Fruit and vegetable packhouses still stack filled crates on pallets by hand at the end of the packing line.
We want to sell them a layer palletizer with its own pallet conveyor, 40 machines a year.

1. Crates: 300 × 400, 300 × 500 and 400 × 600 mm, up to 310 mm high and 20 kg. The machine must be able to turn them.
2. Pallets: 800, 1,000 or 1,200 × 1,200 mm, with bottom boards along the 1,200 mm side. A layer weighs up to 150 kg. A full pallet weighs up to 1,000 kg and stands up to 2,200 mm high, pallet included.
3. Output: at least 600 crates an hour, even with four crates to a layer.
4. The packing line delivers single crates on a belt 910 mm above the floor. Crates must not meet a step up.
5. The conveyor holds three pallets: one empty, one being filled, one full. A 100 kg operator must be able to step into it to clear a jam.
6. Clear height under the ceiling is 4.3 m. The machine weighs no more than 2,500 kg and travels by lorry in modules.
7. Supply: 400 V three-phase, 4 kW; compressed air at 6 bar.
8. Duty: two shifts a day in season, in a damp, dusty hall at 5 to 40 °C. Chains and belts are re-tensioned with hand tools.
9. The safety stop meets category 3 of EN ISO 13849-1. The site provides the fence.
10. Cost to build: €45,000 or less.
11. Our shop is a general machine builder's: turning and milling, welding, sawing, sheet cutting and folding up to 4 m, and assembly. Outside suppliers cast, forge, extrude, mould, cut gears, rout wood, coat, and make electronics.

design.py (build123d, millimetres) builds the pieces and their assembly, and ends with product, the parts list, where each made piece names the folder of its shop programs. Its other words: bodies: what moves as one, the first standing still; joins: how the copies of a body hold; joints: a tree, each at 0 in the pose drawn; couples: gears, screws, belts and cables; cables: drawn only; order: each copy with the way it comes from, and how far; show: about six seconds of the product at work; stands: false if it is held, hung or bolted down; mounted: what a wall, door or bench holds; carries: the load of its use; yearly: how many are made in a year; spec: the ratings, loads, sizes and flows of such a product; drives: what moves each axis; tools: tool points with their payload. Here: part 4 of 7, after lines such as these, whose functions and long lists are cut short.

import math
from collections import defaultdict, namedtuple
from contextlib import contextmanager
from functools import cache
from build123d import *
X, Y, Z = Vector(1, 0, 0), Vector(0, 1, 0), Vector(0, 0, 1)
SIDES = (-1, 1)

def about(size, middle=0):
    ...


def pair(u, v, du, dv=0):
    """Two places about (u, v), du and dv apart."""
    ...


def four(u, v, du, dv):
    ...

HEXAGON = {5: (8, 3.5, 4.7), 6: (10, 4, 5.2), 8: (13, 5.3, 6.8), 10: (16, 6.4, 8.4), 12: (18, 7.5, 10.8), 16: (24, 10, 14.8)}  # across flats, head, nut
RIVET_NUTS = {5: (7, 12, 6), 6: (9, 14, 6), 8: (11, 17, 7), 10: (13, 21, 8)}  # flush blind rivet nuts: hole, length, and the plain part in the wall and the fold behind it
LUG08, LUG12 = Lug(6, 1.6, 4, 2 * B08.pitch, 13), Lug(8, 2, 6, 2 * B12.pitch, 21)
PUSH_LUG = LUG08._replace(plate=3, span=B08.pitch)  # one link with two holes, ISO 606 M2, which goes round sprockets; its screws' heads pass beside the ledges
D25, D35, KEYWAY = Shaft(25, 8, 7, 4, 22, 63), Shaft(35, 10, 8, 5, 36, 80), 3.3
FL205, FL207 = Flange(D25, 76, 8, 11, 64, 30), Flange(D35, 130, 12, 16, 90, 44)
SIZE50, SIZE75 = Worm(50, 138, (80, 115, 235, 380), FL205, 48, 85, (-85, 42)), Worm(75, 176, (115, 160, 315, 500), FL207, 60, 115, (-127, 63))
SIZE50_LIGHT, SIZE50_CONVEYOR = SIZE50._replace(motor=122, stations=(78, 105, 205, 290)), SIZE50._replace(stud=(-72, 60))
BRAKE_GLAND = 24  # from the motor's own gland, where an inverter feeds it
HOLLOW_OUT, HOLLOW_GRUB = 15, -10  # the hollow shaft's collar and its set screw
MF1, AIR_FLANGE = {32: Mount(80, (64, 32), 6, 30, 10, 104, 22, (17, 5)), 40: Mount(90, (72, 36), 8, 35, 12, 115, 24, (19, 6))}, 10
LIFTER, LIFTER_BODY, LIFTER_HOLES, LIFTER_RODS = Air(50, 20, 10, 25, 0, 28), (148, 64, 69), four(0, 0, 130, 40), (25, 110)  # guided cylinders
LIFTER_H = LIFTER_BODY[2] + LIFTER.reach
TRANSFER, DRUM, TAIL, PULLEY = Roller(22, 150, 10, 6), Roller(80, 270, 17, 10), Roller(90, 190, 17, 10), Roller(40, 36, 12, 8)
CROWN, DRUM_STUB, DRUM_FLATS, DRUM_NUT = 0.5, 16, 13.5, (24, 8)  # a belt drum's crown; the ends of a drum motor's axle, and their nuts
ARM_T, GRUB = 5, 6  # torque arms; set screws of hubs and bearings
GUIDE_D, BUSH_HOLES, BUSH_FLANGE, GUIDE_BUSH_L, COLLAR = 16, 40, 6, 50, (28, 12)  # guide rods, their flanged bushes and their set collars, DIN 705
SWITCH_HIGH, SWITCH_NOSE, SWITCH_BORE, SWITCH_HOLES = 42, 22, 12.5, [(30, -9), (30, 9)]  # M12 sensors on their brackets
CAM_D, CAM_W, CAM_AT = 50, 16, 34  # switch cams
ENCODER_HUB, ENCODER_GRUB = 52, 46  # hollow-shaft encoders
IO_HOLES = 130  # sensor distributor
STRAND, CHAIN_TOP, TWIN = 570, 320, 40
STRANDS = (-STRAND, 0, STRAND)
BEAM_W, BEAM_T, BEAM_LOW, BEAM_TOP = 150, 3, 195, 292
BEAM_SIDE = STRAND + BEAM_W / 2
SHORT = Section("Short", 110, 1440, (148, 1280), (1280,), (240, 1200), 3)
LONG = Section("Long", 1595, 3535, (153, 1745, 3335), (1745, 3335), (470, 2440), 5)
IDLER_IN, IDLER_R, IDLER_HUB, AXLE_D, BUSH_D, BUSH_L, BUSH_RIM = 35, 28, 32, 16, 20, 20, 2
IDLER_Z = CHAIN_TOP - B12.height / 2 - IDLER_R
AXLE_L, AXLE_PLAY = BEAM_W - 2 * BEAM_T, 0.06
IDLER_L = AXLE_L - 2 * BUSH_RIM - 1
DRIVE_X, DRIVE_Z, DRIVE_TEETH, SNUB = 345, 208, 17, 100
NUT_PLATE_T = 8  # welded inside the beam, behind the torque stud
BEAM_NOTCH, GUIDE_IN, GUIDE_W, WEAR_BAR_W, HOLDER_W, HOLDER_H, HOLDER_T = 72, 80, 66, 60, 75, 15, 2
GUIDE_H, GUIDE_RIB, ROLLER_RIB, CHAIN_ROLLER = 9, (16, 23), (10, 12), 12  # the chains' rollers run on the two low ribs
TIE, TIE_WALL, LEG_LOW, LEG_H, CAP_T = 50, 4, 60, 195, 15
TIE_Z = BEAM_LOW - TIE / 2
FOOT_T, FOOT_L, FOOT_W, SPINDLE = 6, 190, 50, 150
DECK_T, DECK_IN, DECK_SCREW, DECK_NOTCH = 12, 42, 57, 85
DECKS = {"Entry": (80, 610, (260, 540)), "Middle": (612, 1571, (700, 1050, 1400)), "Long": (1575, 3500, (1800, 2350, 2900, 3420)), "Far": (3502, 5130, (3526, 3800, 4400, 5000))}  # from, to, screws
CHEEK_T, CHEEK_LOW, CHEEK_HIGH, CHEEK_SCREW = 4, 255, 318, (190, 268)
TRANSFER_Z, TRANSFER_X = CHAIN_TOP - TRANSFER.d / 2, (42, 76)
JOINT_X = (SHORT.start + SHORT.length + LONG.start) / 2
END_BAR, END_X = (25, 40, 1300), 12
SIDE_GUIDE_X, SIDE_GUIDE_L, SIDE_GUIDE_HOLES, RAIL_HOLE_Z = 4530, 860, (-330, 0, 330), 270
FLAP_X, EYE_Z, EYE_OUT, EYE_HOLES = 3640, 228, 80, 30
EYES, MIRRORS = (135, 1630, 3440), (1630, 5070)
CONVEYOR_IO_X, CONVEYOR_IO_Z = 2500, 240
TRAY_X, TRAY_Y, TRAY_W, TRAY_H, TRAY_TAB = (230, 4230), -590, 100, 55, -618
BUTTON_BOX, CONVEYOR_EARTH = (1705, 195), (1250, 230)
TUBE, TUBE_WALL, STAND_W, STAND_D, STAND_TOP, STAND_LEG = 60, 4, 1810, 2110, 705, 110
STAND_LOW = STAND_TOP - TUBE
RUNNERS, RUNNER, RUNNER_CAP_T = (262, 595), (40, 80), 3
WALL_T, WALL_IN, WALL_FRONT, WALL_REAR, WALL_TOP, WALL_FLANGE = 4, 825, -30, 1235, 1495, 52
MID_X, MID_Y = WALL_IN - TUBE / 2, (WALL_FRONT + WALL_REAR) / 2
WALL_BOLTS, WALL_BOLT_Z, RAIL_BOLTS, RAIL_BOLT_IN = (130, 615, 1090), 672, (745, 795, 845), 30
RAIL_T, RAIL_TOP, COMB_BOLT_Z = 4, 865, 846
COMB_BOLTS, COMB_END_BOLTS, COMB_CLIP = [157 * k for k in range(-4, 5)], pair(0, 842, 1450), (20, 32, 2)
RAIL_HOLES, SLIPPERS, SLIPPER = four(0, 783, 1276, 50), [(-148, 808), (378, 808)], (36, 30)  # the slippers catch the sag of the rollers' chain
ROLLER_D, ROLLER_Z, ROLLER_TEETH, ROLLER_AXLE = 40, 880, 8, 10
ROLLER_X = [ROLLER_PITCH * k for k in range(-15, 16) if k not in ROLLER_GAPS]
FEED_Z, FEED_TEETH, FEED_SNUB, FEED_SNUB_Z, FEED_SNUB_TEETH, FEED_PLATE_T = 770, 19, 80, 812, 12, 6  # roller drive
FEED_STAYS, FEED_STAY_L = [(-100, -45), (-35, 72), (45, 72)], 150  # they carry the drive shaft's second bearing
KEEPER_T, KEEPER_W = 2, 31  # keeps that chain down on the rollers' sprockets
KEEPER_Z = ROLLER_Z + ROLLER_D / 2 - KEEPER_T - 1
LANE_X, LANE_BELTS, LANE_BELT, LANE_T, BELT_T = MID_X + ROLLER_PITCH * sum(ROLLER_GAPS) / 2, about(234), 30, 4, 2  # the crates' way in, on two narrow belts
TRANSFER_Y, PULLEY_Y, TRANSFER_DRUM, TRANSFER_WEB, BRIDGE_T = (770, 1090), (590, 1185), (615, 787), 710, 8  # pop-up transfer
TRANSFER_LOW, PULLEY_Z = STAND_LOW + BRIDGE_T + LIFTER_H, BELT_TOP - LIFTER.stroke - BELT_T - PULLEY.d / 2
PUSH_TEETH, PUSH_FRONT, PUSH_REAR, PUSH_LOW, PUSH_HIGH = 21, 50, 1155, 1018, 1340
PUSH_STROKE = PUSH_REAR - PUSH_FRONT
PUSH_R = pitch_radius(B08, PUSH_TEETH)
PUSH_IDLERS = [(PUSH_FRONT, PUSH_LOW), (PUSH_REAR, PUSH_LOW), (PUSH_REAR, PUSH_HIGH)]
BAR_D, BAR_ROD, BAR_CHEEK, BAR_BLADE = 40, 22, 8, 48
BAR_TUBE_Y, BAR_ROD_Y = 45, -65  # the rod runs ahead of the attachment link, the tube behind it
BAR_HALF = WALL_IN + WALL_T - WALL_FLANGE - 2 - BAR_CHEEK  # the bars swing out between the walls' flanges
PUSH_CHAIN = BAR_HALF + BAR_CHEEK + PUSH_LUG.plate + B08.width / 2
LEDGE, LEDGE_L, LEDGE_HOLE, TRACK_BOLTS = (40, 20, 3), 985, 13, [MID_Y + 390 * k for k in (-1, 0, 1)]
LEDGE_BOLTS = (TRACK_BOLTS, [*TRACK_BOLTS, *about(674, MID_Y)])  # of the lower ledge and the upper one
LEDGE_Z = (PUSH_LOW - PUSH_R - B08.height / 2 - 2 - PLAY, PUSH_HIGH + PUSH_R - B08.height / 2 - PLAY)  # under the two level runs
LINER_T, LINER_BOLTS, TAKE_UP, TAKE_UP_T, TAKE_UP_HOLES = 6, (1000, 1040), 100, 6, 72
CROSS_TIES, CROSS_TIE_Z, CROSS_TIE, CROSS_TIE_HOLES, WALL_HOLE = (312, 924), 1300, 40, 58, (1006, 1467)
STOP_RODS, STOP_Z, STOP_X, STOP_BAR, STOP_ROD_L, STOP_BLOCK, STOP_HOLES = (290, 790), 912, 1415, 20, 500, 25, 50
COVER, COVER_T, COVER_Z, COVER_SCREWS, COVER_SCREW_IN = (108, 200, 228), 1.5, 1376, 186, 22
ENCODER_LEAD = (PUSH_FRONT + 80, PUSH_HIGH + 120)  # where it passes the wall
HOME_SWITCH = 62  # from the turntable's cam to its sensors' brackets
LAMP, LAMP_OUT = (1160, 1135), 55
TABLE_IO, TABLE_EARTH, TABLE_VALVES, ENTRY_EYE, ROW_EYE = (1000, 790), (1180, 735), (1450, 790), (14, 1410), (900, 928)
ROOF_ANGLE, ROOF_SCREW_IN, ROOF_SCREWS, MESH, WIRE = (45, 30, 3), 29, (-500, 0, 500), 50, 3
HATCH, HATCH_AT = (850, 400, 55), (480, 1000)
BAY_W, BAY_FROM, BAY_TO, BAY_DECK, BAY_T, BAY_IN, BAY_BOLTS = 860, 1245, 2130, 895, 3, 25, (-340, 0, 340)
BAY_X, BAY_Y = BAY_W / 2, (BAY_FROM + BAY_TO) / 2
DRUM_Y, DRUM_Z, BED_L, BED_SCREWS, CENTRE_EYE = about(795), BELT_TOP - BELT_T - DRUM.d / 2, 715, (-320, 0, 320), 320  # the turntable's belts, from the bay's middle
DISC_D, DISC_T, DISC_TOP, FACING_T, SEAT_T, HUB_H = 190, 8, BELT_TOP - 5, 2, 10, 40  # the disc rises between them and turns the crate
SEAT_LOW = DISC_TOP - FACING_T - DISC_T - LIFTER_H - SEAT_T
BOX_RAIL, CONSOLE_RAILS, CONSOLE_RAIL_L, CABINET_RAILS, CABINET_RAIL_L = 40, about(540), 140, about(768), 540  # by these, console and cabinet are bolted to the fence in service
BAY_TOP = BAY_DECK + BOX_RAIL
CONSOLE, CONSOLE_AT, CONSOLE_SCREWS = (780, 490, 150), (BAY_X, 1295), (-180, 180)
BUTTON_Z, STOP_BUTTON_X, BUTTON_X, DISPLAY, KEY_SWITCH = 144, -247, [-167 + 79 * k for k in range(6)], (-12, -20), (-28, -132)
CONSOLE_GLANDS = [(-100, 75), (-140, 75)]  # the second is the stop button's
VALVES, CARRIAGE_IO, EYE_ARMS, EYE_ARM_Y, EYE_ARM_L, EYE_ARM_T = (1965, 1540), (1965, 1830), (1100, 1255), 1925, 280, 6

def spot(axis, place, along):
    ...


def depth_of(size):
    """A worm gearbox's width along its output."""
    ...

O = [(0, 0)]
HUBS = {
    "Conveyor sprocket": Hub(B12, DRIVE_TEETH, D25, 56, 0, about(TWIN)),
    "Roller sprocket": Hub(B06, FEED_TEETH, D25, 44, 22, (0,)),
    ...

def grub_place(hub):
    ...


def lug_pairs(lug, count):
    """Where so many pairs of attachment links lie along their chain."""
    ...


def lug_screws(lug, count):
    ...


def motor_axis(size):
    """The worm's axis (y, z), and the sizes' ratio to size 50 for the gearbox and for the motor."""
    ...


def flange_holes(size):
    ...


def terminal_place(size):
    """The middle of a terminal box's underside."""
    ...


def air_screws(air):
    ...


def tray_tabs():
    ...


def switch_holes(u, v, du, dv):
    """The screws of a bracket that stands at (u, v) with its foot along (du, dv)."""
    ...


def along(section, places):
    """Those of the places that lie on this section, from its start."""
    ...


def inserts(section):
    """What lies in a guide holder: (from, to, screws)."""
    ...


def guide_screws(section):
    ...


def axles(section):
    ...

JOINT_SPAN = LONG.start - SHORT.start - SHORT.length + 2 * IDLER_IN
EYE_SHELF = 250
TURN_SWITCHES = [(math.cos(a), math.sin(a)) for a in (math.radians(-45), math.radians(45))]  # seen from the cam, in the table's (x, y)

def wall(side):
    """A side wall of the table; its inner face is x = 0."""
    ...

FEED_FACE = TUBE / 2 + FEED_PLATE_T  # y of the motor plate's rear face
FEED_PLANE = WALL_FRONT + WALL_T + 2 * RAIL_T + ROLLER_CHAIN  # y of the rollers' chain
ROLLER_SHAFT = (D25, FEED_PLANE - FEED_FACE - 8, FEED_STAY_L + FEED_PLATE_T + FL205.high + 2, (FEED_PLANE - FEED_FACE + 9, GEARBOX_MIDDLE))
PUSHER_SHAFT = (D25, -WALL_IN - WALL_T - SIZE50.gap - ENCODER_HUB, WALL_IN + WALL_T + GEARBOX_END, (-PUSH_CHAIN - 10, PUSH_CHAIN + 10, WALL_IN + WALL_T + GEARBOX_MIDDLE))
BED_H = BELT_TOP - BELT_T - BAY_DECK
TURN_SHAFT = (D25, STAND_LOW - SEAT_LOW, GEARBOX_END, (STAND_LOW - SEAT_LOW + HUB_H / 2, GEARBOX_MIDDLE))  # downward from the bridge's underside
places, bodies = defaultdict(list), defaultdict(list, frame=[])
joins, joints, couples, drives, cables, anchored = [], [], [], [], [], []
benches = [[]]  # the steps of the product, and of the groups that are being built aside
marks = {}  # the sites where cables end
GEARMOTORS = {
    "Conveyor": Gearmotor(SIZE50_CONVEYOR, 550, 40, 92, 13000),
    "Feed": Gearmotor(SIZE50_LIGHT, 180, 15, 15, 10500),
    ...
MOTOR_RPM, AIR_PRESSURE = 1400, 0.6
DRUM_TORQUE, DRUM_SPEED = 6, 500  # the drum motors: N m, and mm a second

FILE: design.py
def rounded(vector):
    return [round(c, 5) for c in vector]


class Site:
    """A place to build at: it takes sizes in its own coordinates and records them in the product's."""

    def __init__(self, place, body="frame"):
        self.place, self.body = place, body

    def at(self, point=(0, 0, 0), up=Z, along=None):
        along = along or (Y if abs(up.X) > 0.9 else X)
        return Site(self.place * Plane(point, x_dir=along, z_dir=up).location, self.body)

    def on(self, body):
        return Site(self.place, body)

    def point(self, point=(0, 0, 0)):
        return rounded((self.place * Pos(point)).position)

    def way(self, way):
        return rounded((self.place * Pos(way)).position - self.place.position)

    def trail(self, *points):
        """Corners of a cable's way."""
        return [(self.body, Vector(self.point(point))) for point in points]

    def copy(self, piece):
        places[piece].append(self.place)
        bodies[self.body].append(f"{piece}-{len(places[piece])}")
        return bodies[self.body][-1]

    def way_in(self, way, travel, then):
        """From a piece's place outward: one straight move, then perhaps more."""
        return {"path": [self.way(move) for move in (way * travel, *then)]} if then else {"from": self.way(way), "travel": travel}

    def step(self, copies, way, travel, then=()):
        benches[-1].append({"put": copies, **(self.way_in(way, travel, then) if benches[-1] else {})})
        return copies

    def put(self, piece, point=(0, 0, 0), up=Z, along=None, way=None, travel=100, then=()):
        return self.step([self.at(point, up, along).copy(piece)], way or up, travel, then)[0]

    def screws(self, piece, axis, centres, face, out, then=()):
        """Screws whose heads, or nuts whose undersides, bear at face; out is +1 or -1 along the axis."""
        up = {"X": X, "Y": Y, "Z": Z}[axis] * out
        travel = int(piece.rpartition("x")[2]) + 2 if "x" in piece else 30 if then else 20
        return self.step([self.at(spot(axis, centre, face), up).copy(piece) for centre in centres], up, travel, then)

    def bolts(self, d, length, axis, centres, face, out, grip, then=()):
        self.screws(f"Bolt M{d}x{length}", axis, centres, face, out)
        self.screws(f"Nut M{d}", axis, centres, face - out * grip, -out, then)

    def rivet_nuts(self, d, axis, centres, face, out, wall):
        up = {"X": X, "Y": Y, "Z": Z}[axis] * out
        nuts = self.step([self.at(spot(axis, centre, face), up).copy(f"Rivet nut M{d}") for centre in centres], up, RIVET_NUTS[d][1] + 2)
        joins.extend([nut, wall, "crimp"] for nut in nuts)

    def unit(self, *parts, way=Z, travel=100, then=()):
        """The parts of one bought unit, each as (piece, body)."""
        return self.step([self.on(body).copy(piece) for piece, body in parts], way, travel, then)

    def wind(self, piece):
        name = self.copy(piece)
        benches[-1].append({"put": [name], "in_place": "wound"})
        return name

    @contextmanager
    def group(self, name, way, travel, then=()):
        name = f"{name} {sum(len(copies) for copies in places.values())}"
        benches.append([])
        yield
        steps = benches.pop()
        first = not any("put" in step for step in benches[-1])
        benches[-1] += [{"group": name, "steps": steps}, {"put": ["@" + name], **({} if first else self.way_in(way, travel, then))}]

    def joint(self, name, kind="hinge", axis=Z, **more):
        """Gives the same site on the body that the joint moves."""
        joints.append({"name": name, "type": kind, "on": self.body, "moves": name, "at": self.point(), "axis": self.way(axis), **more})
        return self.on(name)


def weld(copy, *others):
    """MIG fillet welds."""
    joins.extend([copy, other, "weld"] for other in others)


def chained(follower, driver, belt, **more):
    """follower, driver: (joint, its copy on the chain)."""
    couples.append({"follows": follower[0], "drive": driver[0], "between": [follower[1], driver[1]], "belt": belt, **more})


def grub(site, z, shaft):
    site.screws("Set screw M6x6", "Y", [(0, z)], shaft.d / 2 + 6, 1)


def key(shaft, z, size, length=None):
    shaft.put(f"Key {size.key_w}x{size.key_h}x{length or size.key_l}", (0, 0, z), way=X, travel=20)


def sprocket(shaft, piece, z, key_z, hub, way):
    """Keyed on a shaft along z; hub and way are +1 or -1: where its hub points, and the end that it comes from."""
    key(shaft, key_z, HUBS[piece].shaft)
    name = shaft.put(piece, (0, 0, z), Z * hub, X, Z * way)
    grub(shaft.at((0, 0, z), Z * hub), grub_place(HUBS[piece]), HUBS[piece].shaft)
    return name


def flange_bearing(wall, shaft, flange=FL205):
    size = flange.shaft.d
    wall.unit((f"Bearing housing {size}", wall.body), (f"Bearing ring {size}", shaft.body), travel=200)
    grub(wall.on(shaft.body), flange.high - 5, flange.shaft)


def bearing_bolts(wall, thickness, flange=FL205, then=()):
    """They go in from the far side of the wall, before the shaft is in the way."""
    length = 5 * math.ceil((flange.foot + thickness + HEXAGON[flange.bolt][2] + 1) / 5)
    wall.screws(f"Bolt M{flange.bolt}x{length}", "Z", pair(0, 0, flange.span), -thickness, -1, then)


def bearing_nuts(wall, flange=FL205):
    wall.screws(f"Nut M{flange.bolt}", "Z", pair(0, 0, flange.span), flange.foot, 1)


def torque_stud(wall, stud, size, thickness, then=()):
    wall.bolts(10, size.gap + 15 + 2 * (size is not SIZE75), "Z", [stud], size.gap, 1, size.gap + thickness, then)


def gearmotor(wall, kind, shaft, thickness, arm_up=Z, arm_along=X, nut_way=()):
    """Hangs a gearmotor on a shaft that comes out of a wall along z; gives the motor and its rotor."""
    motor = GEARMOTORS[kind]
    size, box = motor.size, wall.at((0, 0, motor.size.gap))
    hollow = Site(Plane(box.point(), x_dir=shaft.way(X), z_dir=box.way(Z)).location, shaft.body)
    rotor = box.at((0, *motor_axis(size)[0])).joint(f"{shaft.body} rotor", axis=X)
    stud = tuple(arm_along * size.stud[0] + arm_up.cross(arm_along) * size.stud[1])[:2]
    key(hollow, depth_of(size) / 2, size.bearing.shaft, size.bearing.shaft.drive_l)
    wall.put("Lift spacer" if kind == "Lift" else "Torque spacer", (*stud, 0), travel=60)
    with wall.group("gearmotor", Z, 200):
        fixed = [box.copy(f"{kind} {part}") for part in ("motor", "gearbox", "brake", "cowl", "terminal box")]
        wheel, worm = hollow.copy(f"{kind} worm wheel"), box.on(rotor.body).copy(f"{kind} rotor")
        box.step([*fixed, wheel, worm], Z, 0)
        box.put(f"{kind} torque arm" if kind in ("Conveyor", "Lift") else "Torque arm", (0, 0, -ARM_T / 2), arm_up, arm_along, -Z)
        box.screws("Bolt M8x16", "Z", flange_holes(size), -ARM_T, -1)
        grub(hollow, HOLLOW_GRUB, size.bearing.shaft)
    if kind in ("Conveyor", "Lift"):  # into a nut plate behind the wall
        wall.screws("Bolt M10x75" if kind == "Lift" else "Bolt M10x60", "Z", [stud], size.gap, 1)
    else:
        torque_stud(wall, stud, size, thickness, nut_way)
    couples.append({"follows": rotor.body, "drive": shaft.body, "ratio": motor.ratio, "between": [worm, wheel], "unit": True})
    x, y, z = terminal_place(size)
    marks[shaft.body], marks[f"{shaft.body} brake"] = [box.at((x + dx, y + 15, z - 50), -Z) for dx in (0, BRAKE_GLAND)]
    return [fixed[0], worm]


def encoder(wall, kind, shaft, thickness, nut_way=()):
    """On the far end of a gearmotor's shaft."""
    size = GEARMOTORS[kind].size
    seat = marks[f"{kind} encoder"] = wall.at((0, 0, size.gap))
    wall.put("Lift spacer" if kind == "Lift" else "Torque spacer", (*size.stud, 0))
    seat.unit((f"{kind} encoder", wall.body), (f"{kind} encoder hub", shaft.body))
    grub(seat.on(shaft.body), ENCODER_GRUB, size.bearing.shaft)
    torque_stud(wall, size.stud, size, thickness, nut_way)


def motor_drive(joint, by, kind, radius=None):
    """radius: of the sprocket, where the joint is a slide."""
    motor = GEARMOTORS[kind]
    turns = MOTOR_RPM / motor.ratio / 60
    rated, speed = (motor.torque * 1000 / radius, turns * 2 * math.pi * radius) if radius else (motor.torque, turns * 360)
    drives.append({"joint": joint, "by": by, "rated": round(rated), "peak": round(1.8 * rated), "speed": round(speed), "brake": True})


def idler(wall, kind, name, bolt, thickness):
    """An idler sprocket on the face z = 0 of a wall."""
    wall.joint(name)
    wheel = wall.unit((f"{kind} idler stud", wall.body), (f"{kind} idler", name))[1]
    wall.screws(bolt, "Z", O, -thickness, -1)
    return name, wheel


def roller(site, piece, name, size, way, cheek):
    """A roller along z, screwed between two cheeks; gives its axle and its shell."""
    site.joint(name)
    parts = site.unit((f"{piece} axle", site.body), (piece, name), way=way)
    for s in SIDES:
        site.screws("Bolt M6x16" if size.screw == 6 else "Bolt M10x25", "Z", O, s * (size.length / 2 + cheek), s)
    return parts


def drum_motor(site, name):
    """Along z; it goes into its cheeks' slots from -x. Gives its joint and its shell."""
    site.joint(name)
    parts = site.unit(("Drum motor axle", site.body), ("Drum motor", name), way=-X, travel=120)
    for s in SIDES:
        site.put("Drum nut", (0, 0, s * (DRUM.length / 2 + LANE_T)), s * Z, travel=20)
    drives.append({"joint": name, "by": parts, "rated": DRUM_TORQUE, "peak": round(1.8 * DRUM_TORQUE), "speed": round(math.degrees(2 * DRUM_SPEED / DRUM.d))})
    marks[name] = site.at((0, 0, DRUM.length / 2 + LANE_T + DRUM_NUT[1] + 4))
    return name, parts[1]


def lifter(site, body, thickness):
    """On a plate whose top is z = 0."""
    parts = site.unit(("Lifter", site.body), ("Lifter plate", body))
    site.screws("Bolt M10x25", "Z", LIFTER_HOLES, -thickness, -1)
    marks.setdefault("Lifter", []).append(site)
    return parts


def foot(site, plate, cap_low):
    with site.group("foot", -Z, SPINDLE):
        anchored.append(site.put(plate))
        weld(site.put("Foot spindle", (0, 0, SPINDLE)), anchored[-1])
        site.put("Nut M16", (0, 0, cap_low - HEXAGON[16][2]), travel=SPINDLE)


def sensor(site, name, wall=None, bracket="Switch bracket", high=SWITCH_HIGH, piece="Inductive switch", t=4, screw=16):
    """wall: the sheet under the bracket, where that is too thin to be tapped."""
    if wall:
        site.rivet_nuts(5, "Z", SWITCH_HOLES, 0, 1, wall)
    with site.group("sensor", Z, 100):
        site.put(bracket)
        site.put(piece, (t, 0, high), X, travel=30)
        site.put("Sensor nut", (0, 0, high), -X, travel=30)
    site.screws(f"Cap screw M5x{screw}", "Z", SWITCH_HOLES, t, 1, [X * 40, Z * 150])
    marks[name] = site.at((t + 34, 0, high), X)


def arm_eye(site, name, wall=None, screw=20):
    sensor(site, name, wall, "Eye arm", EYE_ARM_L - 25, "Barrel photocell", EYE_ARM_T, screw)


def wall_sensor(site, name, piece, thickness, back=0, then=()):
    """Through a wall whose outside is z = 0; back: a second nut sets it back so far."""
    with site.group("sensor", Z, 40):
        site.put(piece, (0, 0, back))
        if back:
            site.put("Sensor nut", way=-Z, travel=30)
    site.put("Sensor nut", (0, 0, -thickness), -Z, travel=SWITCH_NOSE + 6 - thickness - back, then=then)
    marks[name] = site.at((0, 0, 34 + back))


def earth_stud(site, name, thickness, then=()):
    """Its seat is masked from the paint; the leads' ring terminals are left off"""
    site.bolts(6, 16, "Z", O, 0, 1, thickness, then)
    marks[f"{name} earth"] = site


def cable_gland(site, thickness):
    site.put("Cable gland", travel=20)
    site.put("Gland nut", (0, 0, -thickness), -Z, travel=15)


def cam(site):
    site.put("Switch cam", (0, 0, CAM_AT))
    site.screws("Bolt M8x20", "X", [(0, CAM_AT + CAM_W / 2)], D25.d / 2 + 20, 1)

def fitting(site, piece, name, wall):
    site.rivet_nuts(5, "Z", pair(0, 0, IO_HOLES), 0, 1, wall)
    site.put(piece)
    site.screws("Cap screw M5x20", "Z", pair(0, 0, IO_HOLES), 8, 1)
    marks[name] = site


LINKS = {LUG08: ("Attachment link 08B", "Cap screw M4x12"), LUG12: ("Attachment link 12B", "Cap screw M6x20"), PUSH_LUG: ("Two-hole link 08B", "Cap screw M4x12")}


def attachment(site, point, up, out, lug=LUG08, pairs=1):
    """Screws attachment links on a face, by pairs of screws; out is the outside of the chain's loop."""
    seat, (link, screw) = site.at(point, up, out.cross(up)), LINKS[lug]
    links = [seat.put(link, (x, 0, 0)) for x in lug_pairs(lug, pairs)]
    seat.screws(screw, "Z", [(x, lug.out) for x in lug_screws(lug, pairs)], lug.plate, 1)
    return site.body, links[0]


def cylinder(site, piece, air, body, depth):
    """depth: how far the rod's thread goes into what it moves."""
    tip = air.reach + air.out
    with site.group("cylinder", -Z, tip + 5):
        parts = site.unit((f"{piece} cylinder", site.body), (f"{piece} piston", body))
        site.on(body).put(f"Rod nut M{air.thread}", (0, 0, tip - depth), -Z, way=Z, travel=30)
    site.screws(f"Cap screw M{MF1[air.bore].screw}x20", "Z", air_screws(air), -AIR_FLANGE, -1)
    marks.setdefault(piece, []).append((site, body))
    return parts


def air_drive(joint, by, air, count, speed, pulls=False, pressure=AIR_PRESSURE):
    force = round(count * pressure * math.pi / 4 * (air.bore**2 - pulls * air.rod**2))
    drives.append({"joint": joint, "by": by, "rated": force, "peak": force, "speed": speed})


def guide_bush(site, screw=16):
    site.put("Guide bush")
    site.screws(f"Cap screw M5x{screw}", "Z", pair(0, 0, BUSH_HOLES), BUSH_FLANGE, 1)


# ---------------------------------------------------------------- pallet conveyor
def beam_at(x, y):
    return f"{(LONG if x > LONG.start else SHORT).name} beam-{STRANDS.index(y) + 1}"


def beam_nuts(site, y, side, centres):
    """In one side of the strand at y."""
    site.rivet_nuts(6, "Y", centres, y + side * BEAM_W / 2, side, beam_at(centres[0][0], y))


def conveyor_section(site, section, turns):
    """turns: which way each foot plate lies."""
    kind, name = section.name, f"{section.name.lower()} conveyor"
    ties = [site.put("Conveyor tie", (x, 0, TIE_Z)) for x in section.ties]
    for x, tie in zip(section.ties, ties):
        weld(site.put("Leg cap", (x, 0, BEAM_LOW - TIE), way=-Z), tie)
    for y in STRANDS:
        beam = site.put(f"{kind} beam", (0, y, 0))
        weld(beam, *ties)
        if y < 0:
            stud = DRIVE_X + SIZE50_CONVEYOR.stud[0], BEAM_T + NUT_PLATE_T - BEAM_SIDE, DRIVE_Z + SIZE50_CONVEYOR.stud[1]
            weld(site.put("Nut plate", stud, -Y, way=-Z, travel=120), beam)
        if section is SHORT:
            weld(site.put("End guard", (0, y, 0), way=-X), beam)
        if y:
            s = int(y / STRAND)
            for x, tie in zip(section.ties, ties):
                leg = site.put("Conveyor leg", (x, s * (BEAM_SIDE + TIE / 2), LEG_LOW), along=-s * X, way=s * Y)
                weld(leg, beam, tie, site.put("Leg cap", (x, s * (BEAM_SIDE + TIE / 2), LEG_LOW), way=-Z))
    for x, turn in zip(section.ties, turns):
        for s in SIDES:
            foot(site.at((x, s * (BEAM_SIDE + TIE / 2), 0), along=turn), "Foot plate", LEG_LOW - CAP_T)
    for x in section.shoes:
        for y in STRANDS:
            benches[-1].append({"put": [site.at((x, y, BEAM_LOW)).copy("Return shoe")], "path": [[-80, 0, 0], [0, 0, -120]]})
        site.screws("Cap screw M8x25", "Z", [(x, y) for y in STRANDS], BEAM_LOW - TIE_WALL, -1, [-Z * (TIE + CAP_T)])
    for x in section.ties:  # the middle feet come after the shoes' screws, which go up through the same caps
        foot(site.at((x, 0, 0), along=Y), "Foot plate", BEAM_LOW - TIE - CAP_T)
    for x, tie in zip(section.ties, ties):
        if section.start + x in tray_tabs():
            site.rivet_nuts(6, "Z", [(x, TRAY_TAB)], BEAM_LOW - TIE, -1, tie)
    shaft = site.at((DRIVE_X, 0, DRIVE_Z), -Y, -Z).joint(name)
    walls = [site.at((DRIVE_X, y, DRIVE_Z), way) for y, way in ((-BEAM_W / 2, -Y), (-BEAM_SIDE, -Y), (BEAM_SIDE, Y))]
    with site.group("drive shaft", -Z, 200):
        shaft.put("Conveyor shaft")
        wheels = {0: sprocket(shaft, "Conveyor sprocket", 0, 0, 1, 1)}
        flange_bearing(walls[0], shaft)
        for s, wall in zip(SIDES, walls[1:]):
            wheels[s * STRAND] = sprocket(shaft, "Conveyor sprocket", -s * STRAND, -s * STRAND, 1, -s)
            flange_bearing(wall, shaft)
    for wall in walls:
        wall.bolts(FL205.bolt, 25, "Z", pair(0, 0, FL205.span), FL205.foot, 1, FL205.foot + BEAM_T)
    motor_drive(name, gearmotor(walls[1], "Conveyor", shaft, BEAM_T), "Conveyor")
    for y in STRANDS:
        strand, idlers = site.at((0, y, 0)), []
        for k, (x, z) in enumerate(axles(section)):
            axle = strand.at((x, 0, z), Y)
            wheel = axle.joint(f"idler {len(places['Idler wheel']) + 1}")
            with strand.group("idler", Z if k < 2 else -Z, 120):
                idlers.append((wheel.body, wheel.put("Idler wheel")))
                for s in SIDES:
                    joins.append([wheel.put("Idler bush", (0, 0, s * IDLER_L / 2), s * Z, travel=30), idlers[-1][1], "press"])
                axle.put("Idler axle", travel=AXLE_L)
        bare = axles(section)[2:] + axles(section)[1:2] * (section is LONG)
        for s in SIDES:
            strand.screws("Bolt M8x20", "Y", bare, s * BEAM_W / 2, s, [-Z * 200])
        decks = [(x, s * DECK_SCREW) for *_, screws in DECKS.values() for x in along(section, screws) for s in SIDES if s * y <= 0]
        strand.rivet_nuts(5, "Z", guide_screws(section) + decks, BEAM_TOP, 1, beam_at(section.start + 1, y))
        strand.put(f"{kind} holder", (0, 0, BEAM_TOP))
        floor = BEAM_TOP + HOLDER_T
        bars = ("Short wear bar", "Short guide", "Short wear bar") if section is SHORT else ("Middle wear bar", "Long guide", "Long wear bar")
        for piece, (start, _, screws) in zip(bars, inserts(section)):
            strand.put(piece, (start, 0, floor))
            rib = piece.endswith("guide")
            strand.screws("Sunk screw M5x40" if rib else "Sunk screw M5x25", "Z", [(x, 0) for x in screws], floor + (GUIDE_RIB[1] if rib else GUIDE_H), 1)
        chains = [strand.at((0, dy, 0), -Y).wind(f"{kind} chain") for dy in about(TWIN)]
        for k, follower in enumerate(idlers):
            chained(follower, (name, wheels[y]), chains[k % 2], **({"crossed": True} if k > 1 else {}))


def pallet_conveyor(site):
    for section, turns in ((SHORT, (X, Y)), (LONG, (X, Y, Y))):
        with site.group(f"{section.name.lower()} conveyor", X, 300):
            conveyor_section(site.at((section.start, 0, 0)), section, turns)
    cheeks = [(y + s * (BEAM_W + CHEEK_T) / 2, s) for y in STRANDS for s in SIDES]
    for y in STRANDS:
        for s in SIDES:
            beam_nuts(site, y, s, [CHEEK_SCREW])
    with site.group("entry", -X, 300):
        bar = site.put("End bar", (END_X - END_BAR[0] / 2, 0, CHEEK_HIGH - END_BAR[1] / 2))
        weld(bar, *[site.put("Entry cheek", (0, y, 0), way=X) for y, _ in cheeks])
    for y, s in cheeks:
        face = y + s * CHEEK_T / 2
        site.put("Joint cheek", (JOINT_X, y, 0), way=s * Y, travel=30)
        site.screws("Bolt M8x20", "Y", [(SHORT.start + IDLER_IN, IDLER_Z), *pair(JOINT_X, IDLER_Z, JOINT_SPAN)], face, s)
        site.screws("Bolt M6x16", "Y", [CHEEK_SCREW], face, s)
    for x in (*TRANSFER_X, JOINT_X):
        for y in STRANDS:
            roller(site.at((x, y, TRANSFER_Z), Y), "Transfer roller", f"transfer roller {len(places['Transfer roller']) + 1}", TRANSFER, -Y, CHEEK_T)
    for s in SIDES:
        beam_nuts(site, s * STRAND, s, [(SIDE_GUIDE_X + x, RAIL_HOLE_Z) for x in SIDE_GUIDE_HOLES])
        beam_nuts(site, s * STRAND, -s, pair(FLAP_X, RAIL_HOLE_Z, 100))
        side = site.at((SIDE_GUIDE_X, s * BEAM_SIDE, 0), along=s * X)
        side.put("Side guide", way=Y)
        side.screws("Bolt M6x16", "Y", [(x, RAIL_HOLE_Z) for x in SIDE_GUIDE_HOLES], 3, 1)
        inside = site.at((FLAP_X, s * (STRAND - BEAM_W / 2), 0), along=-s * X)
        inside.put("Pallet flap", way=Y)
        inside.screws("Bolt M6x16", "Y", pair(0, RAIL_HOLE_Z, 100), 3, 1)
    for s, piece, row in ((-1, "Photocell", EYES), (1, "Post reflector", MIRRORS)):
        for x in row:
            beam_nuts(site, s * STRAND, s, pair(x, EYE_Z, EYE_HOLES))
            side = site.at((x, s * BEAM_SIDE, 0), along=s * X)
            side.put("Eye bracket", way=Y)
            side.screws("Bolt M6x16", "Y", pair(0, EYE_Z, EYE_HOLES), 4, 1)
            beams = [(eye, min(m for m in MIRRORS if m >= eye)) for eye in EYES]
            aim = sum((Vector(2 * (BEAM_SIDE + EYE_OUT), beam[0] - beam[1]).normalized() for beam in beams if beam[s > 0] == x), Vector())
            eye = site.at((x, s * (BEAM_SIDE + EYE_OUT), EYE_SHELF + 4), along=aim)
            eye.put(piece)
            eye.put("Nut M10", (0, 0, -4), -Z, travel=50)
            marks[f"{piece} {x}"] = eye.at((0, -22, 72), -Y)
    fitting(site.at((CONVEYOR_IO_X, -STRAND + BEAM_W / 2, CONVEYOR_IO_Z), Y), "Sensor distributor", "conveyor sensors", beam_at(CONVEYOR_IO_X, -STRAND))
    earth_stud(site.at((CONVEYOR_EARTH[0], -STRAND + BEAM_W / 2, CONVEYOR_EARTH[1]), Y), "conveyor", BEAM_T, [Y * 120])
    site.put("Cable tray", (TRAY_X[0], TRAY_Y, BEAM_LOW - TIE), way=-Z, travel=60)
    site.screws("Bolt M6x16", "Z", [(x, TRAY_TAB) for x in tray_tabs()], BEAM_LOW - TIE - 3, -1)
    for name, (start, _, screws) in DECKS.items():
        for hand, y in zip(("Left", "Right"), about(STRAND)):
            site.put(f"{hand} far deck" if name == "Far" else f"{name} deck", (start, y, BEAM_TOP))
            site.screws("Sunk screw M5x25", "Z", [(x, y + s * (STRAND / 2 - DECK_SCREW)) for x in screws for s in SIDES], BEAM_TOP + DECK_T, 1)
    box = marks["button box"] = site.at((*BUTTON_BOX, BEAM_TOP + DECK_T))  # laid on the deck for shipping; in service it hangs on the fence
    parts = [box.copy("Button box"), box.copy("Button box lid"), *[box.at((0, y, 0)).copy("Box button") for y in (-20, 55)]]
    joins.append([box.step(parts, Z, 200)[0], "Long deck-2", "rests"])


# ---------------------------------------------------------------- row table
def stand(site):
    z, half = STAND_LOW + TUBE / 2, TUBE / 2
    front = site.put("Stand front", (STAND_W / 2, -half, z))
    left = site.put("Stand left", (-half, STAND_D / 2, z), along=-Y)
    right = site.put("Stand right", (STAND_W + half, STAND_D / 2, z), along=Y)
    rear = site.put("Stand front", (STAND_W / 2, STAND_D + half, z), along=-X)
    bearer = site.put("Wall bearer", (2 * WALL_IN - TUBE, STAND_D / 2, z))
    cross = site.put("Stand cross", (MID_X, WALL_REAR - half, z))
    for rail in (left, right, bearer):
        weld(rail, front, rear)
    weld(cross, left, bearer)
    bay_bearer = site.put("Bay bearer", (BAY_W, BAY_Y, z))
    weld(bay_bearer, cross, rear)
    runners = [site.put("Runner", (x, STAND_D / 2, STAND_LOW - RUNNER[1] / 2), way=-Z) for x in RUNNERS]
    for x, runner in zip(RUNNERS, runners):
        caps = [site.put("Runner cap", (x, y, STAND_LOW - RUNNER[1] / 2), s * Y) for s, y in zip(SIDES, about(STAND_D + TUBE - 2 * RUNNER_CAP_T, STAND_D / 2))]
        weld(runner, front, cross, rear, *caps)
    for piece, y in (("Turntable bridge", BAY_Y), *[("Transfer bridge", y) for y in TRANSFER_Y]):
        weld(site.put(piece, (LANE_X, y, STAND_LOW)), *runners)
    weld(site.put("Roller motor plate", (MID_X, FEED_FACE, FEED_Z), Y, -X), front)
    legs = {(0, 0): (front, left), (STAND_W, 0): (front, right), (0, STAND_D): (rear, left), (BAY_W, STAND_D): (rear,), (STAND_W, STAND_D): (rear, right)}
    for (x, y), rails in legs.items():
        leg = site.put("Stand leg", (x, y, (STAND_LOW + STAND_LEG) / 2), way=-Z)
        weld(leg, *rails, site.put("Stand cap", (x, y, STAND_LEG), way=-Z))
    for x, y in legs:
        foot(site.at((x, y, 0)), "Table foot", STAND_LEG - CAP_T)
    for s, side_rail, top_rail in zip(SIDES, (left, bearer), (left, bay_bearer)):
        site.rivet_nuts(8, "X", [(y, WALL_BOLT_Z) for y in WALL_BOLTS], MID_X + s * WALL_IN, s, side_rail)
        site.rivet_nuts(8, "Z", [(BAY_X + s * (BAY_X + 5), BAY_Y + y) for y in BAY_BOLTS], STAND_TOP, 1, top_rail)
    site.rivet_nuts(5, "Z", switch_holes(*ENTRY_EYE, -1, 0), STAND_TOP, 1, left)


def transfer(site):
    """Its two belts rise between the rollers, take each crate from the turntable's belts, and set it down clear of the pusher's way."""
    site.at((LANE_X, sum(TRANSFER_Y) / 2, TRANSFER_LOW)).joint("transfer", "slide", range=[0, LIFTER.stroke])
    airs = [lifter(site.at((LANE_X, y, STAND_LOW + BRIDGE_T)), "transfer", BRIDGE_T) for y in TRANSFER_Y]
    air_drive("transfer", airs[0], LIFTER, len(airs), 100)
    lane = site.at((LANE_X, 0, 0)).on("transfer")
    with lane.group("transfer", Z, 300):
        lane.put("Transfer frame")
        drum = drum_motor(lane.at((0, *TRANSFER_DRUM), X), "transfer drum")
        for s, x in zip(SIDES, LANE_BELTS):
            pulleys = []
            for y in PULLEY_Y:
                axle = lane.at((x, y, PULLEY_Z), s * X)
                name = axle.joint(f"transfer pulley {len(places['Transfer pulley']) + 1}").body
                pulleys.append((name, axle.unit(("Transfer pulley axle", "transfer"), ("Transfer pulley", name), way=s * Y)[1]))
                axle.screws("Bolt M8x25", "Z", O, PULLEY.length / 2 + LANE_T, 1)
            belt = lane.at((x, 0, 0), X).wind("Transfer belt")
            for pulley in pulleys:
                chained(pulley, drum, belt)
    lane.screws("Bolt M10x16", "Z", [(u, v + y) for y in TRANSFER_Y for u, v in LIFTER_HOLES], TRANSFER_LOW + LANE_T, 1)


def row_rollers(site):
    wall = site.at((MID_X, FEED_FACE, FEED_Z), Y, -X)
    shaft = wall.at(along=-Y).joint("rollers")
    bearing_bolts(wall, FEED_PLATE_T)
    with wall.group("roller shaft", -Z, 250):
        shaft.put("Roller shaft")
        driver = "rollers", sprocket(shaft, "Roller sprocket", FEED_PLANE - FEED_FACE, ROLLER_SHAFT[3][0], 1, -1)
    flange_bearing(wall, shaft)
    bearing_nuts(wall)
    motor_drive("rollers", gearmotor(wall, "Feed", shaft, FEED_PLATE_T), "Feed")
    for centre in FEED_STAYS:
        wall.put("Bearing stay", (*centre, FEED_STAY_L / 2), travel=FEED_STAY_L)
    wall.screws("Bolt M8x20", "Z", FEED_STAYS, -FEED_PLATE_T, -1)
    far = wall.at((0, 0, FEED_STAY_L + FEED_PLATE_T))
    with far.group("bearing plate", Z, 100):
        far.put("Bearing plate", (0, 0, -FEED_PLATE_T))
        bearing_bolts(far, FEED_PLATE_T)
    far.screws("Bolt M8x20", "Z", FEED_STAYS, 0, 1)
    flange_bearing(far, shaft)
    bearing_nuts(far)
    front, rear = site.at((MID_X, WALL_FRONT + WALL_T, 0)), site.at((MID_X, WALL_REAR - WALL_T, 0), along=-X)
    followers = []
    for rail in (front, rear):
        with rail.group("roller rail", -Y, 100):
            rail.put("Roller rail")
            comb = rail.put("Roller comb", (0, RAIL_T if rail is front else 2 * RAIL_T, 0), along=X if rail is front else -X, way=Y)
            for x in COMB_BOLTS[1::2]:
                rail.put("Comb clip", (x, 0, COMB_BOLT_Z), -Y)
            rail.bolts(8, 20, "Y", [(x, COMB_BOLT_Z) for x in COMB_BOLTS[1::2]], -COMB_CLIP[2], -1, 2 * RAIL_T + COMB_CLIP[2])
            rail.bolts(8, 16, "Y", [(x, COMB_BOLT_Z) for x in COMB_BOLTS[::2]], 0, -1, 2 * RAIL_T)
            rail.bolts(10, 20, "Y", COMB_END_BOLTS, 0, -1, 2 * RAIL_T)
            if rail is front:
                for x, z in SLIPPERS:
                    rail.put("Chain slipper", (x, RAIL_T, z), -Y, way=Y)
                rail.screws("Bolt M10x20", "Y", SLIPPERS, 0, -1)
                weld(rail.put("Chain keeper", (0, RAIL_T, KEEPER_Z)), comb)  # short stitches, so that the comb stays straight
                snubs = [idler(rail.at((s * FEED_SNUB, RAIL_T, FEED_SNUB_Z), Y, Z), "Roller", f"roller snub {k}", "Bolt M8x20", RAIL_T) for k, s in enumerate(SIDES, 1)]
        for k, x in enumerate(ROLLER_X if rail is front else (), 1):
            axle = rail.at((x, 2 * RAIL_T, ROLLER_Z), Y, Z)
            name = axle.joint(f"roller {k}").body
            followers.append((name, axle.unit(("Row roller axle", "frame"), ("Row roller", name), travel=KEEPER_W + 4, then=[X * 200])[1]))
    chain = site.at((MID_X, FEED_PLANE, 0), -Y).wind("Roller chain")
    for follower in followers:
        chained(follower, driver, chain)
    for snub in snubs:
        chained(snub, driver, chain, crossed=True)


def table_wall(site, side):
    """Gives the pusher chain's three idlers."""
    name = "left" if side < 0 else "right"
    wall = site.at((MID_X + side * WALL_IN, 0, 0))
    with wall.group("wall", side * X, 150, [Z * 60, side * X * 200]):
        sheet = wall.put(f"{name.title()} wall")
        wall.rivet_nuts(6, "X", [p for c in PUSH_IDLERS for p in four(*c, TAKE_UP_HOLES, TAKE_UP_HOLES)], side * WALL_T, side, sheet)
        wall.rivet_nuts(6, "Z", [(side * (WALL_T - ROOF_SCREW_IN), MID_Y + y) for y in ROOF_SCREWS], WALL_TOP, 1, sheet)
        for z, row in zip(LEDGE_Z, LEDGE_BOLTS):
            wall.put("Chain ledge", (0, MID_Y, z), -Z, -side * X, -side * X)
            wall.bolts(6, 16, "X", [(y, z - LEDGE_HOLE) for y in row], side * WALL_T, side, WALL_T + LEDGE[2])
        if side > 0:
            earth_stud(wall.at((WALL_T, *TABLE_EARTH), X), "table", WALL_T)
            wall_sensor(wall.at((WALL_T, *ROW_EYE), X), "row eye", "Barrel photocell", WALL_T)
        bearing_bolts(wall.at((side * WALL_T, PUSH_FRONT, PUSH_HIGH), side * X), WALL_T)
        wall.put("Wall liner", (0, TRACK_BOLTS[1], 0), along=-side * X, way=-side * X)
        wall.screws("Bolt M6x10", "X", [(y, z) for y in TRACK_BOLTS for z in LINER_BOLTS], side * WALL_T, side)
        idlers = []
        for k, (y, z) in enumerate(PUSH_IDLERS, 1):
            wall.put("Take-up plate", (side * WALL_T, y, z), side * X)
            wall.screws("Bolt M6x20", "X", four(y, z, TAKE_UP_HOLES, TAKE_UP_HOLES), side * (WALL_T + TAKE_UP_T), side)
            seat = wall.at((0, y, z), -side * X, Z if z == PUSH_HIGH else -Z)
            idlers.append(idler(seat, "Pusher", f"{name} pusher idler {k}", "Bolt M12x35", WALL_T + TAKE_UP_T))
    wall.screws("Bolt M8x20", "X", [(y, WALL_BOLT_Z) for y in WALL_BOLTS], side * WALL_T, side)
    for face, out in ((WALL_FRONT, -1), (WALL_REAR, 1)):
        wall.bolts(10, 20, "Y", [(-side * RAIL_BOLT_IN, z) for z in RAIL_BOLTS], face, out, WALL_T + RAIL_T, [-side * X * 100, -Y * 80, -Z * 300] * (out > 0))
    return idlers


def pusher_bar(corner, name, **more):
    """corner: on the axis of the sprockets that end its run, y back along the run, z toward the loop's inside. The bar stands a quarter
    turn round them. Gives its joint and its right attachment link."""
    bar = corner.joint(name, "turn-slide", -Y, about=corner.way(-X), **more).at((0, -PUSH_R, 0), Y, X)
    with bar.group("pusher bar", X, 100):
        tube, link, rod = bar.put("Pusher tube", (0, BAR_TUBE_Y, 0)), bar.put("Pusher link", way=-Y), bar.put("Pusher rod", (0, BAR_ROD_Y, 0), way=-Y)
        weld(tube, link, bar.put("Pusher blade", (0, BAR_TUBE_Y, 0), way=-Z))
        weld(rod, link)
        for s in SIDES:
            weld(bar.put("Pusher cheek", (s * (BAR_HALF + BAR_CHEEK / 2), 0, 0), way=s * X), tube, rod)
            _, lug = attachment(bar, (s * (BAR_HALF + BAR_CHEEK), 0, 0), s * X, -Z, PUSH_LUG)
    return f"{name}.slide", lug


def pusher(site):
    idlers = {-1: table_wall(site, -1)}
    for y in CROSS_TIES:
        tie = site.at((MID_X, y, CROSS_TIE_Z))
        with tie.group("cross tie", X, 100):
            weld(tie.put("Cross tie"), *[tie.put("Tie cap", (s * WALL_IN, 0, 0), s * X) for s in SIDES])
    first = pusher_bar(site.at((MID_X, PUSH_FRONT, PUSH_LOW)), "pusher", range={"slide": [-PUSH_STROKE, 0], "turn": [-90, 0]}, after={"pusher.turn": -90, "second pusher.turn": -90})
    second = pusher_bar(site.at((MID_X, PUSH_REAR, PUSH_HIGH), -Z), "second pusher", range={"turn": [-90, 0]})
    shaft = site.at((MID_X, PUSH_FRONT, PUSH_HIGH), X, Z).joint("pusher shaft")
    with shaft.group("pusher shaft", Z, 200):
        shaft.put("Pusher shaft")
        wheels = {s: ("pusher shaft", sprocket(shaft, "Pusher sprocket", s * PUSH_CHAIN, PUSHER_SHAFT[3][s > 0], s, s)) for s in SIDES}
    idlers[1] = table_wall(site, 1)
    outside = {s: site.at((MID_X + s * (WALL_IN + WALL_T), 0, 0)) for s in SIDES}
    for s in SIDES:
        outside[s].screws("Bolt M10x20", "X", [p for y in CROSS_TIES for p in pair(y, CROSS_TIE_Z, CROSS_TIE_HOLES)], 0, s)
        seat = outside[s].at((0, PUSH_FRONT, PUSH_HIGH), s * X)
        flange_bearing(seat, shaft)
        bearing_nuts(seat)
    motor = gearmotor(outside[1].at((0, PUSH_FRONT, PUSH_HIGH), X, -Z), "Pusher", shaft, WALL_T, arm_up=-Z, nut_way=[-Z * 100])
    motor_drive("pusher.slide", motor, "Pusher", PUSH_R)
    chains = {s: site.at((MID_X + s * PUSH_CHAIN, 0, 0), X).wind("Pusher chain") for s in SIDES}
    chained(idlers[1][0], first, chains[1])
    chained(wheels[1], idlers[1][0], chains[1])
    chained(second, wheels[1], chains[1])
    for s in SIDES:
        for follower in idlers[s][s > 0 :]:
            chained(follower, wheels[s], chains[s])
    # The chains have 246 links, so the bars change places every 41/7 turns of the shaft; the encoder counts these off
    # The chains are taken up to 600 N, which keeps the bars level. One bar hangs on outer links and the other on inner ones, drawn alike
    encoder(outside[-1].at((0, PUSH_FRONT, PUSH_HIGH), -X, -Z), "Pusher", shaft, WALL_T, [-Z * 100])
    cable_gland(outside[-1].at((0, *ENCODER_LEAD), -X), WALL_T)
    cover_screws = [(WALL_T + COVER_SCREW_IN, z) for z in about(COVER_SCREWS, COVER_Z)]
    outside[-1].rivet_nuts(6, "Y", cover_screws, WALL_FRONT, -1, "Left wall-1")
    outside[-1].put("Encoder cover", (-COVER[0], WALL_FRONT - COVER_T + COVER[1] / 2, COVER_Z), X, -Z, -X, 200)
    outside[-1].screws("Cap screw M6x16", "Y", cover_screws, WALL_FRONT - COVER_T, -1)
    bracket = outside[-1].at((0, *LAMP), -X, Y)
    bracket.rivet_nuts(5, "Z", pair(30, 0, 0, 30), 0, 1, "Left wall-1")
    bracket.put("Lamp bracket")
    bracket.screws("Cap screw M5x16", "Z", pair(30, 0, 0, 30), 4, 1)
    lamp = bracket.at((0, 0, LAMP_OUT), -X)
    lamp.step([lamp.copy("Lamp base"), lamp.at((0, 0, 120)).copy("Green lens"), lamp.at((0, 0, 168)).copy("Clear lens")], Z, 20)
    lamp.put("Sensor nut", (0, 0, -4), -Z, travel=30)
    marks["lamp"] = lamp.at((0, 0, -14), -Z)
    fitting(outside[1].at((0, *TABLE_IO), X), "Sensor distributor", "table sensors", "Right wall-1")
    stop = site.at((STOP_X, 0, STOP_Z))
    stop.put("Row stop", (0, 600, 0), travel=30)
    for y in STOP_RODS:
        seat = outside[1].at((0, y, STOP_Z), X)
        seat.rivet_nuts(6, "Z", pair(0, 0, STOP_HOLES), 0, 1, "Right wall-1")
        seat.put("Stop block")
        seat.screws("Cap screw M6x40", "Z", pair(0, 0, STOP_HOLES), STOP_BLOCK, 1)
        stop.put("Stop rod", ((STOP_BAR + STOP_ROD_L) / 2, y, 0), X, travel=STOP_ROD_L)
        seat.screws("Bolt M8x16", "Y", [(0, STOP_BLOCK / 2)], GUIDE_D / 2 + 16, 1)
    stop.screws("Sunk screw M6x35", "X", [(y, 0) for y in STOP_RODS], -STOP_BAR / 2, -1)
    stop.put("Stop link", (STOP_BAR / 2 + STOP_ROD_L, sum(STOP_RODS) / 2, 0), X)
    stop.screws("Cap screw M6x20", "X", [(y, 0) for y in STOP_RODS], STOP_BAR / 2 + STOP_ROD_L + 6, 1)


def roof(site):
    top, x, t = site.at((MID_X, MID_Y, WALL_TOP)), WALL_IN + WALL_T, ROOF_ANGLE[2]
    with top.group("roof", Z, 200):
        fronts = [top.put("Roof front", (0, s * (WALL_REAR - MID_Y), 0), along=-s * X) for s in SIDES[:1]]
        sides = [top.put("Roof side", (s * x, 0, 0), along=s * Y) for s in SIDES]
        fronts.append(top.put("Roof front", (0, WALL_REAR - MID_Y, 0), along=-X))
        mesh = top.put("Roof mesh", (0, 0, t))
        for front in fronts:
            weld(front, *sides)
        weld(mesh, *fronts, *sides)
    top.screws("Bolt M6x16", "Z", [(s * (x - ROOF_SCREW_IN), y) for s in SIDES for y in ROOF_SCREWS], t, 1)
    joins.append([site.put("Roof hatch", (*HATCH_AT, WALL_TOP + t + WIRE + HATCH[2]), -Z, way=Z), mesh, "rests"])


def turntable(site):
    """Its disc lifts a crate off the bay's belts, turns it, and sets it down on them again."""
    under, over = site.at((LANE_X, BAY_Y, STAND_LOW), -Z, -Y), site.at((LANE_X, BAY_Y, STAND_LOW + BRIDGE_T), Z, Y)
    shaft = under.joint("turntable", range=[0, 90])
    shaft.put("Turntable shaft", way=-Z, travel=200)
    for seat in (under, over):
        flange_bearing(seat, shaft)
    over.bolts(8, 40, "Z", pair(0, 0, FL205.span), FL205.foot, 1, 2 * FL205.foot + BRIDGE_T)
    motor_drive("turntable", gearmotor(under, "Turner", shaft, BRIDGE_T), "Turner")
    middle = site.at((LANE_X, BAY_Y, STAND_LOW + BRIDGE_T))
    cam(middle.at(along=Vector(*TURN_SWITCHES[1])).on(shaft.body))
    for k, (u, v) in enumerate(TURN_SWITCHES):
        sensor(middle.at((HOME_SWITCH * u, HOME_SWITCH * v, 0), along=Vector(u, v)), f"turntable switch {k}", screw=12)
    key(shaft, TURN_SHAFT[3][0], D25)
    seat = site.at((LANE_X, BAY_Y, SEAT_LOW + SEAT_T)).on(shaft.body)
    hub, top = seat.at((0, 0, -SEAT_T - HUB_H), along=-Y), seat.at((0, 0, LIFTER_H)).joint("turntable lift", "slide", range=[0, LIFTER.stroke])
    with seat.group("turntable", Z, 300):
        weld(seat.put("Turntable seat", (0, 0, -SEAT_T)), hub.put("Turntable hub", way=-Z))
        air_drive(top.body, lifter(seat, top.body, SEAT_T), LIFTER, 1, 100)
        disc = top.put("Turntable disc")
        joins.append([top.put("Disc facing", (0, 0, DISC_T)), disc, "glue"])
        top.screws("Sunk screw M10x20", "Z", LIFTER_HOLES, DISC_T, 1)
    grub(hub, 14, D25)


def bay(site):
    """Its belts run from end to end, on either side of the turntable. Gives its deck."""
    lane, middle = site.at((LANE_X, BAY_Y, 0)), site.at((BAY_X, BAY_Y, 0))
    with lane.group("bay", Z, 300):
        deck = lane.put("Bay deck", (0, 0, BAY_DECK))
        sides = [middle.put("Bay side", (s * (BAY_X - BAY_IN), 0, 0), along=-s * X, way=s * X) for s in SIDES]
        weld(deck, *sides, *[lane.put("Bay cheek", (x, 0, 0), way=-Z) for x in about(DRUM.length + LANE_T)])
        for x in LANE_BELTS:
            lane.put("Belt bed", (x, 0, BAY_DECK))
        screws = [(x, y) for x in LANE_BELTS for y in BED_SCREWS]
        lane.screws("Sunk screw M5x20", "Z", screws, BAY_DECK + BED_H, 1)
        lane.screws("Nut M5", "Z", screws, BAY_DECK - BAY_T, -1)
        wall_sensor(lane.at((0, CENTRE_EYE, BAY_DECK - BAY_T), -Z), "centre eye", "Barrel photocell", BAY_T, 18)
        drum = drum_motor(lane.at((0, DRUM_Y[0], DRUM_Z), X), "turntable drum")
        axle = lane.at((0, DRUM_Y[1], DRUM_Z), X)
        idles = [axle.at((0, 0, s * DRUM.length / 4), s * Z).joint(f"return drum {k}") for k, s in enumerate(SIDES, 1)]
        shells = axle.step([axle.copy("Return drum axle"), *[idle.copy("Return drum") for idle in idles]], X, 100)[1:]
        for s, x, idle, shell in zip(SIDES, LANE_BELTS, idles, shells):
            axle.screws("Bolt M10x25", "Z", O, s * (DRUM.length / 2 + LANE_T), s)
            chained((idle.body, shell), drum, lane.at((x, 0, DRUM_Z), X).wind("Turntable belt"))
    middle.screws("Bolt M8x20", "Z", [(s * (BAY_X + 5), y) for s in SIDES for y in BAY_BOLTS], STAND_TOP + BAY_T, 1)
    fitting(site.at((BAY_W - BAY_IN, *TABLE_VALVES), X, -Y), "Table valve terminal", "table valves", sides[1])
    return deck


def button(face, piece, centre, thickness=2):
    """On a panel whose outside is z = 0 and whose inside lies toward +z."""
    face.put(piece, (*centre, 0), -Z, travel=50)
    face.put("Ring nut", (*centre, thickness), travel=50)


def console(site):
    """Gives its two rails."""
    face = marks["console"] = site.at((*CONSOLE_AT, BAY_TOP + CONSOLE[1] / 2), Y)
    with site.group("console", Z, 700):
        body = face.put("Console")
        rails = [site.put("Console rail", (CONSOLE_AT[0] + x, CONSOLE_AT[1] + CONSOLE[2] / 2, BAY_TOP - BOX_RAIL / 2), way=-Z) for x in CONSOLE_RAILS]
        weld(body, *rails)
        button(face, "Stop button", (STOP_BUTTON_X, -BUTTON_Z))
        for x, piece in zip(BUTTON_X, ("Green button", "Yellow button", "Black button", "Red button", "Black button", "Black button")):
            button(face, piece, (x, -BUTTON_Z))
        button(face, "Red button", (KEY_SWITCH[0], -KEY_SWITCH[1]))
        face.at((DISPLAY[0], -DISPLAY[1], 0), -Z).unit(("Display", "frame"), ("Screen", "frame"))
        face.screws("Cap screw M5x16", "Z", pair(DISPLAY[0], -DISPLAY[1], 140), -6, -1)
        face.screws("Nut M5", "Z", pair(DISPLAY[0], -DISPLAY[1], 140), 2, 1)
        for centre in CONSOLE_GLANDS:
            cable_gland(face.at((CONSOLE[0] / 2, *centre), X), 2)
        with face.group("console back", Z, 100):
            back = face.put("Console back", (0, 0, CONSOLE[2]), -Z)
            for s in SIDES:
                face.rivet_nuts(5, "X", [(y, CONSOLE[2] - 18) for y in CONSOLE_SCREWS], s * (CONSOLE[0] / 2 - 2), s, back)
        for s in SIDES:
            face.screws("Cap screw M5x16", "X", [(y, CONSOLE[2] - 18) for y in CONSOLE_SCREWS], s * CONSOLE[0] / 2, s)
    return rails
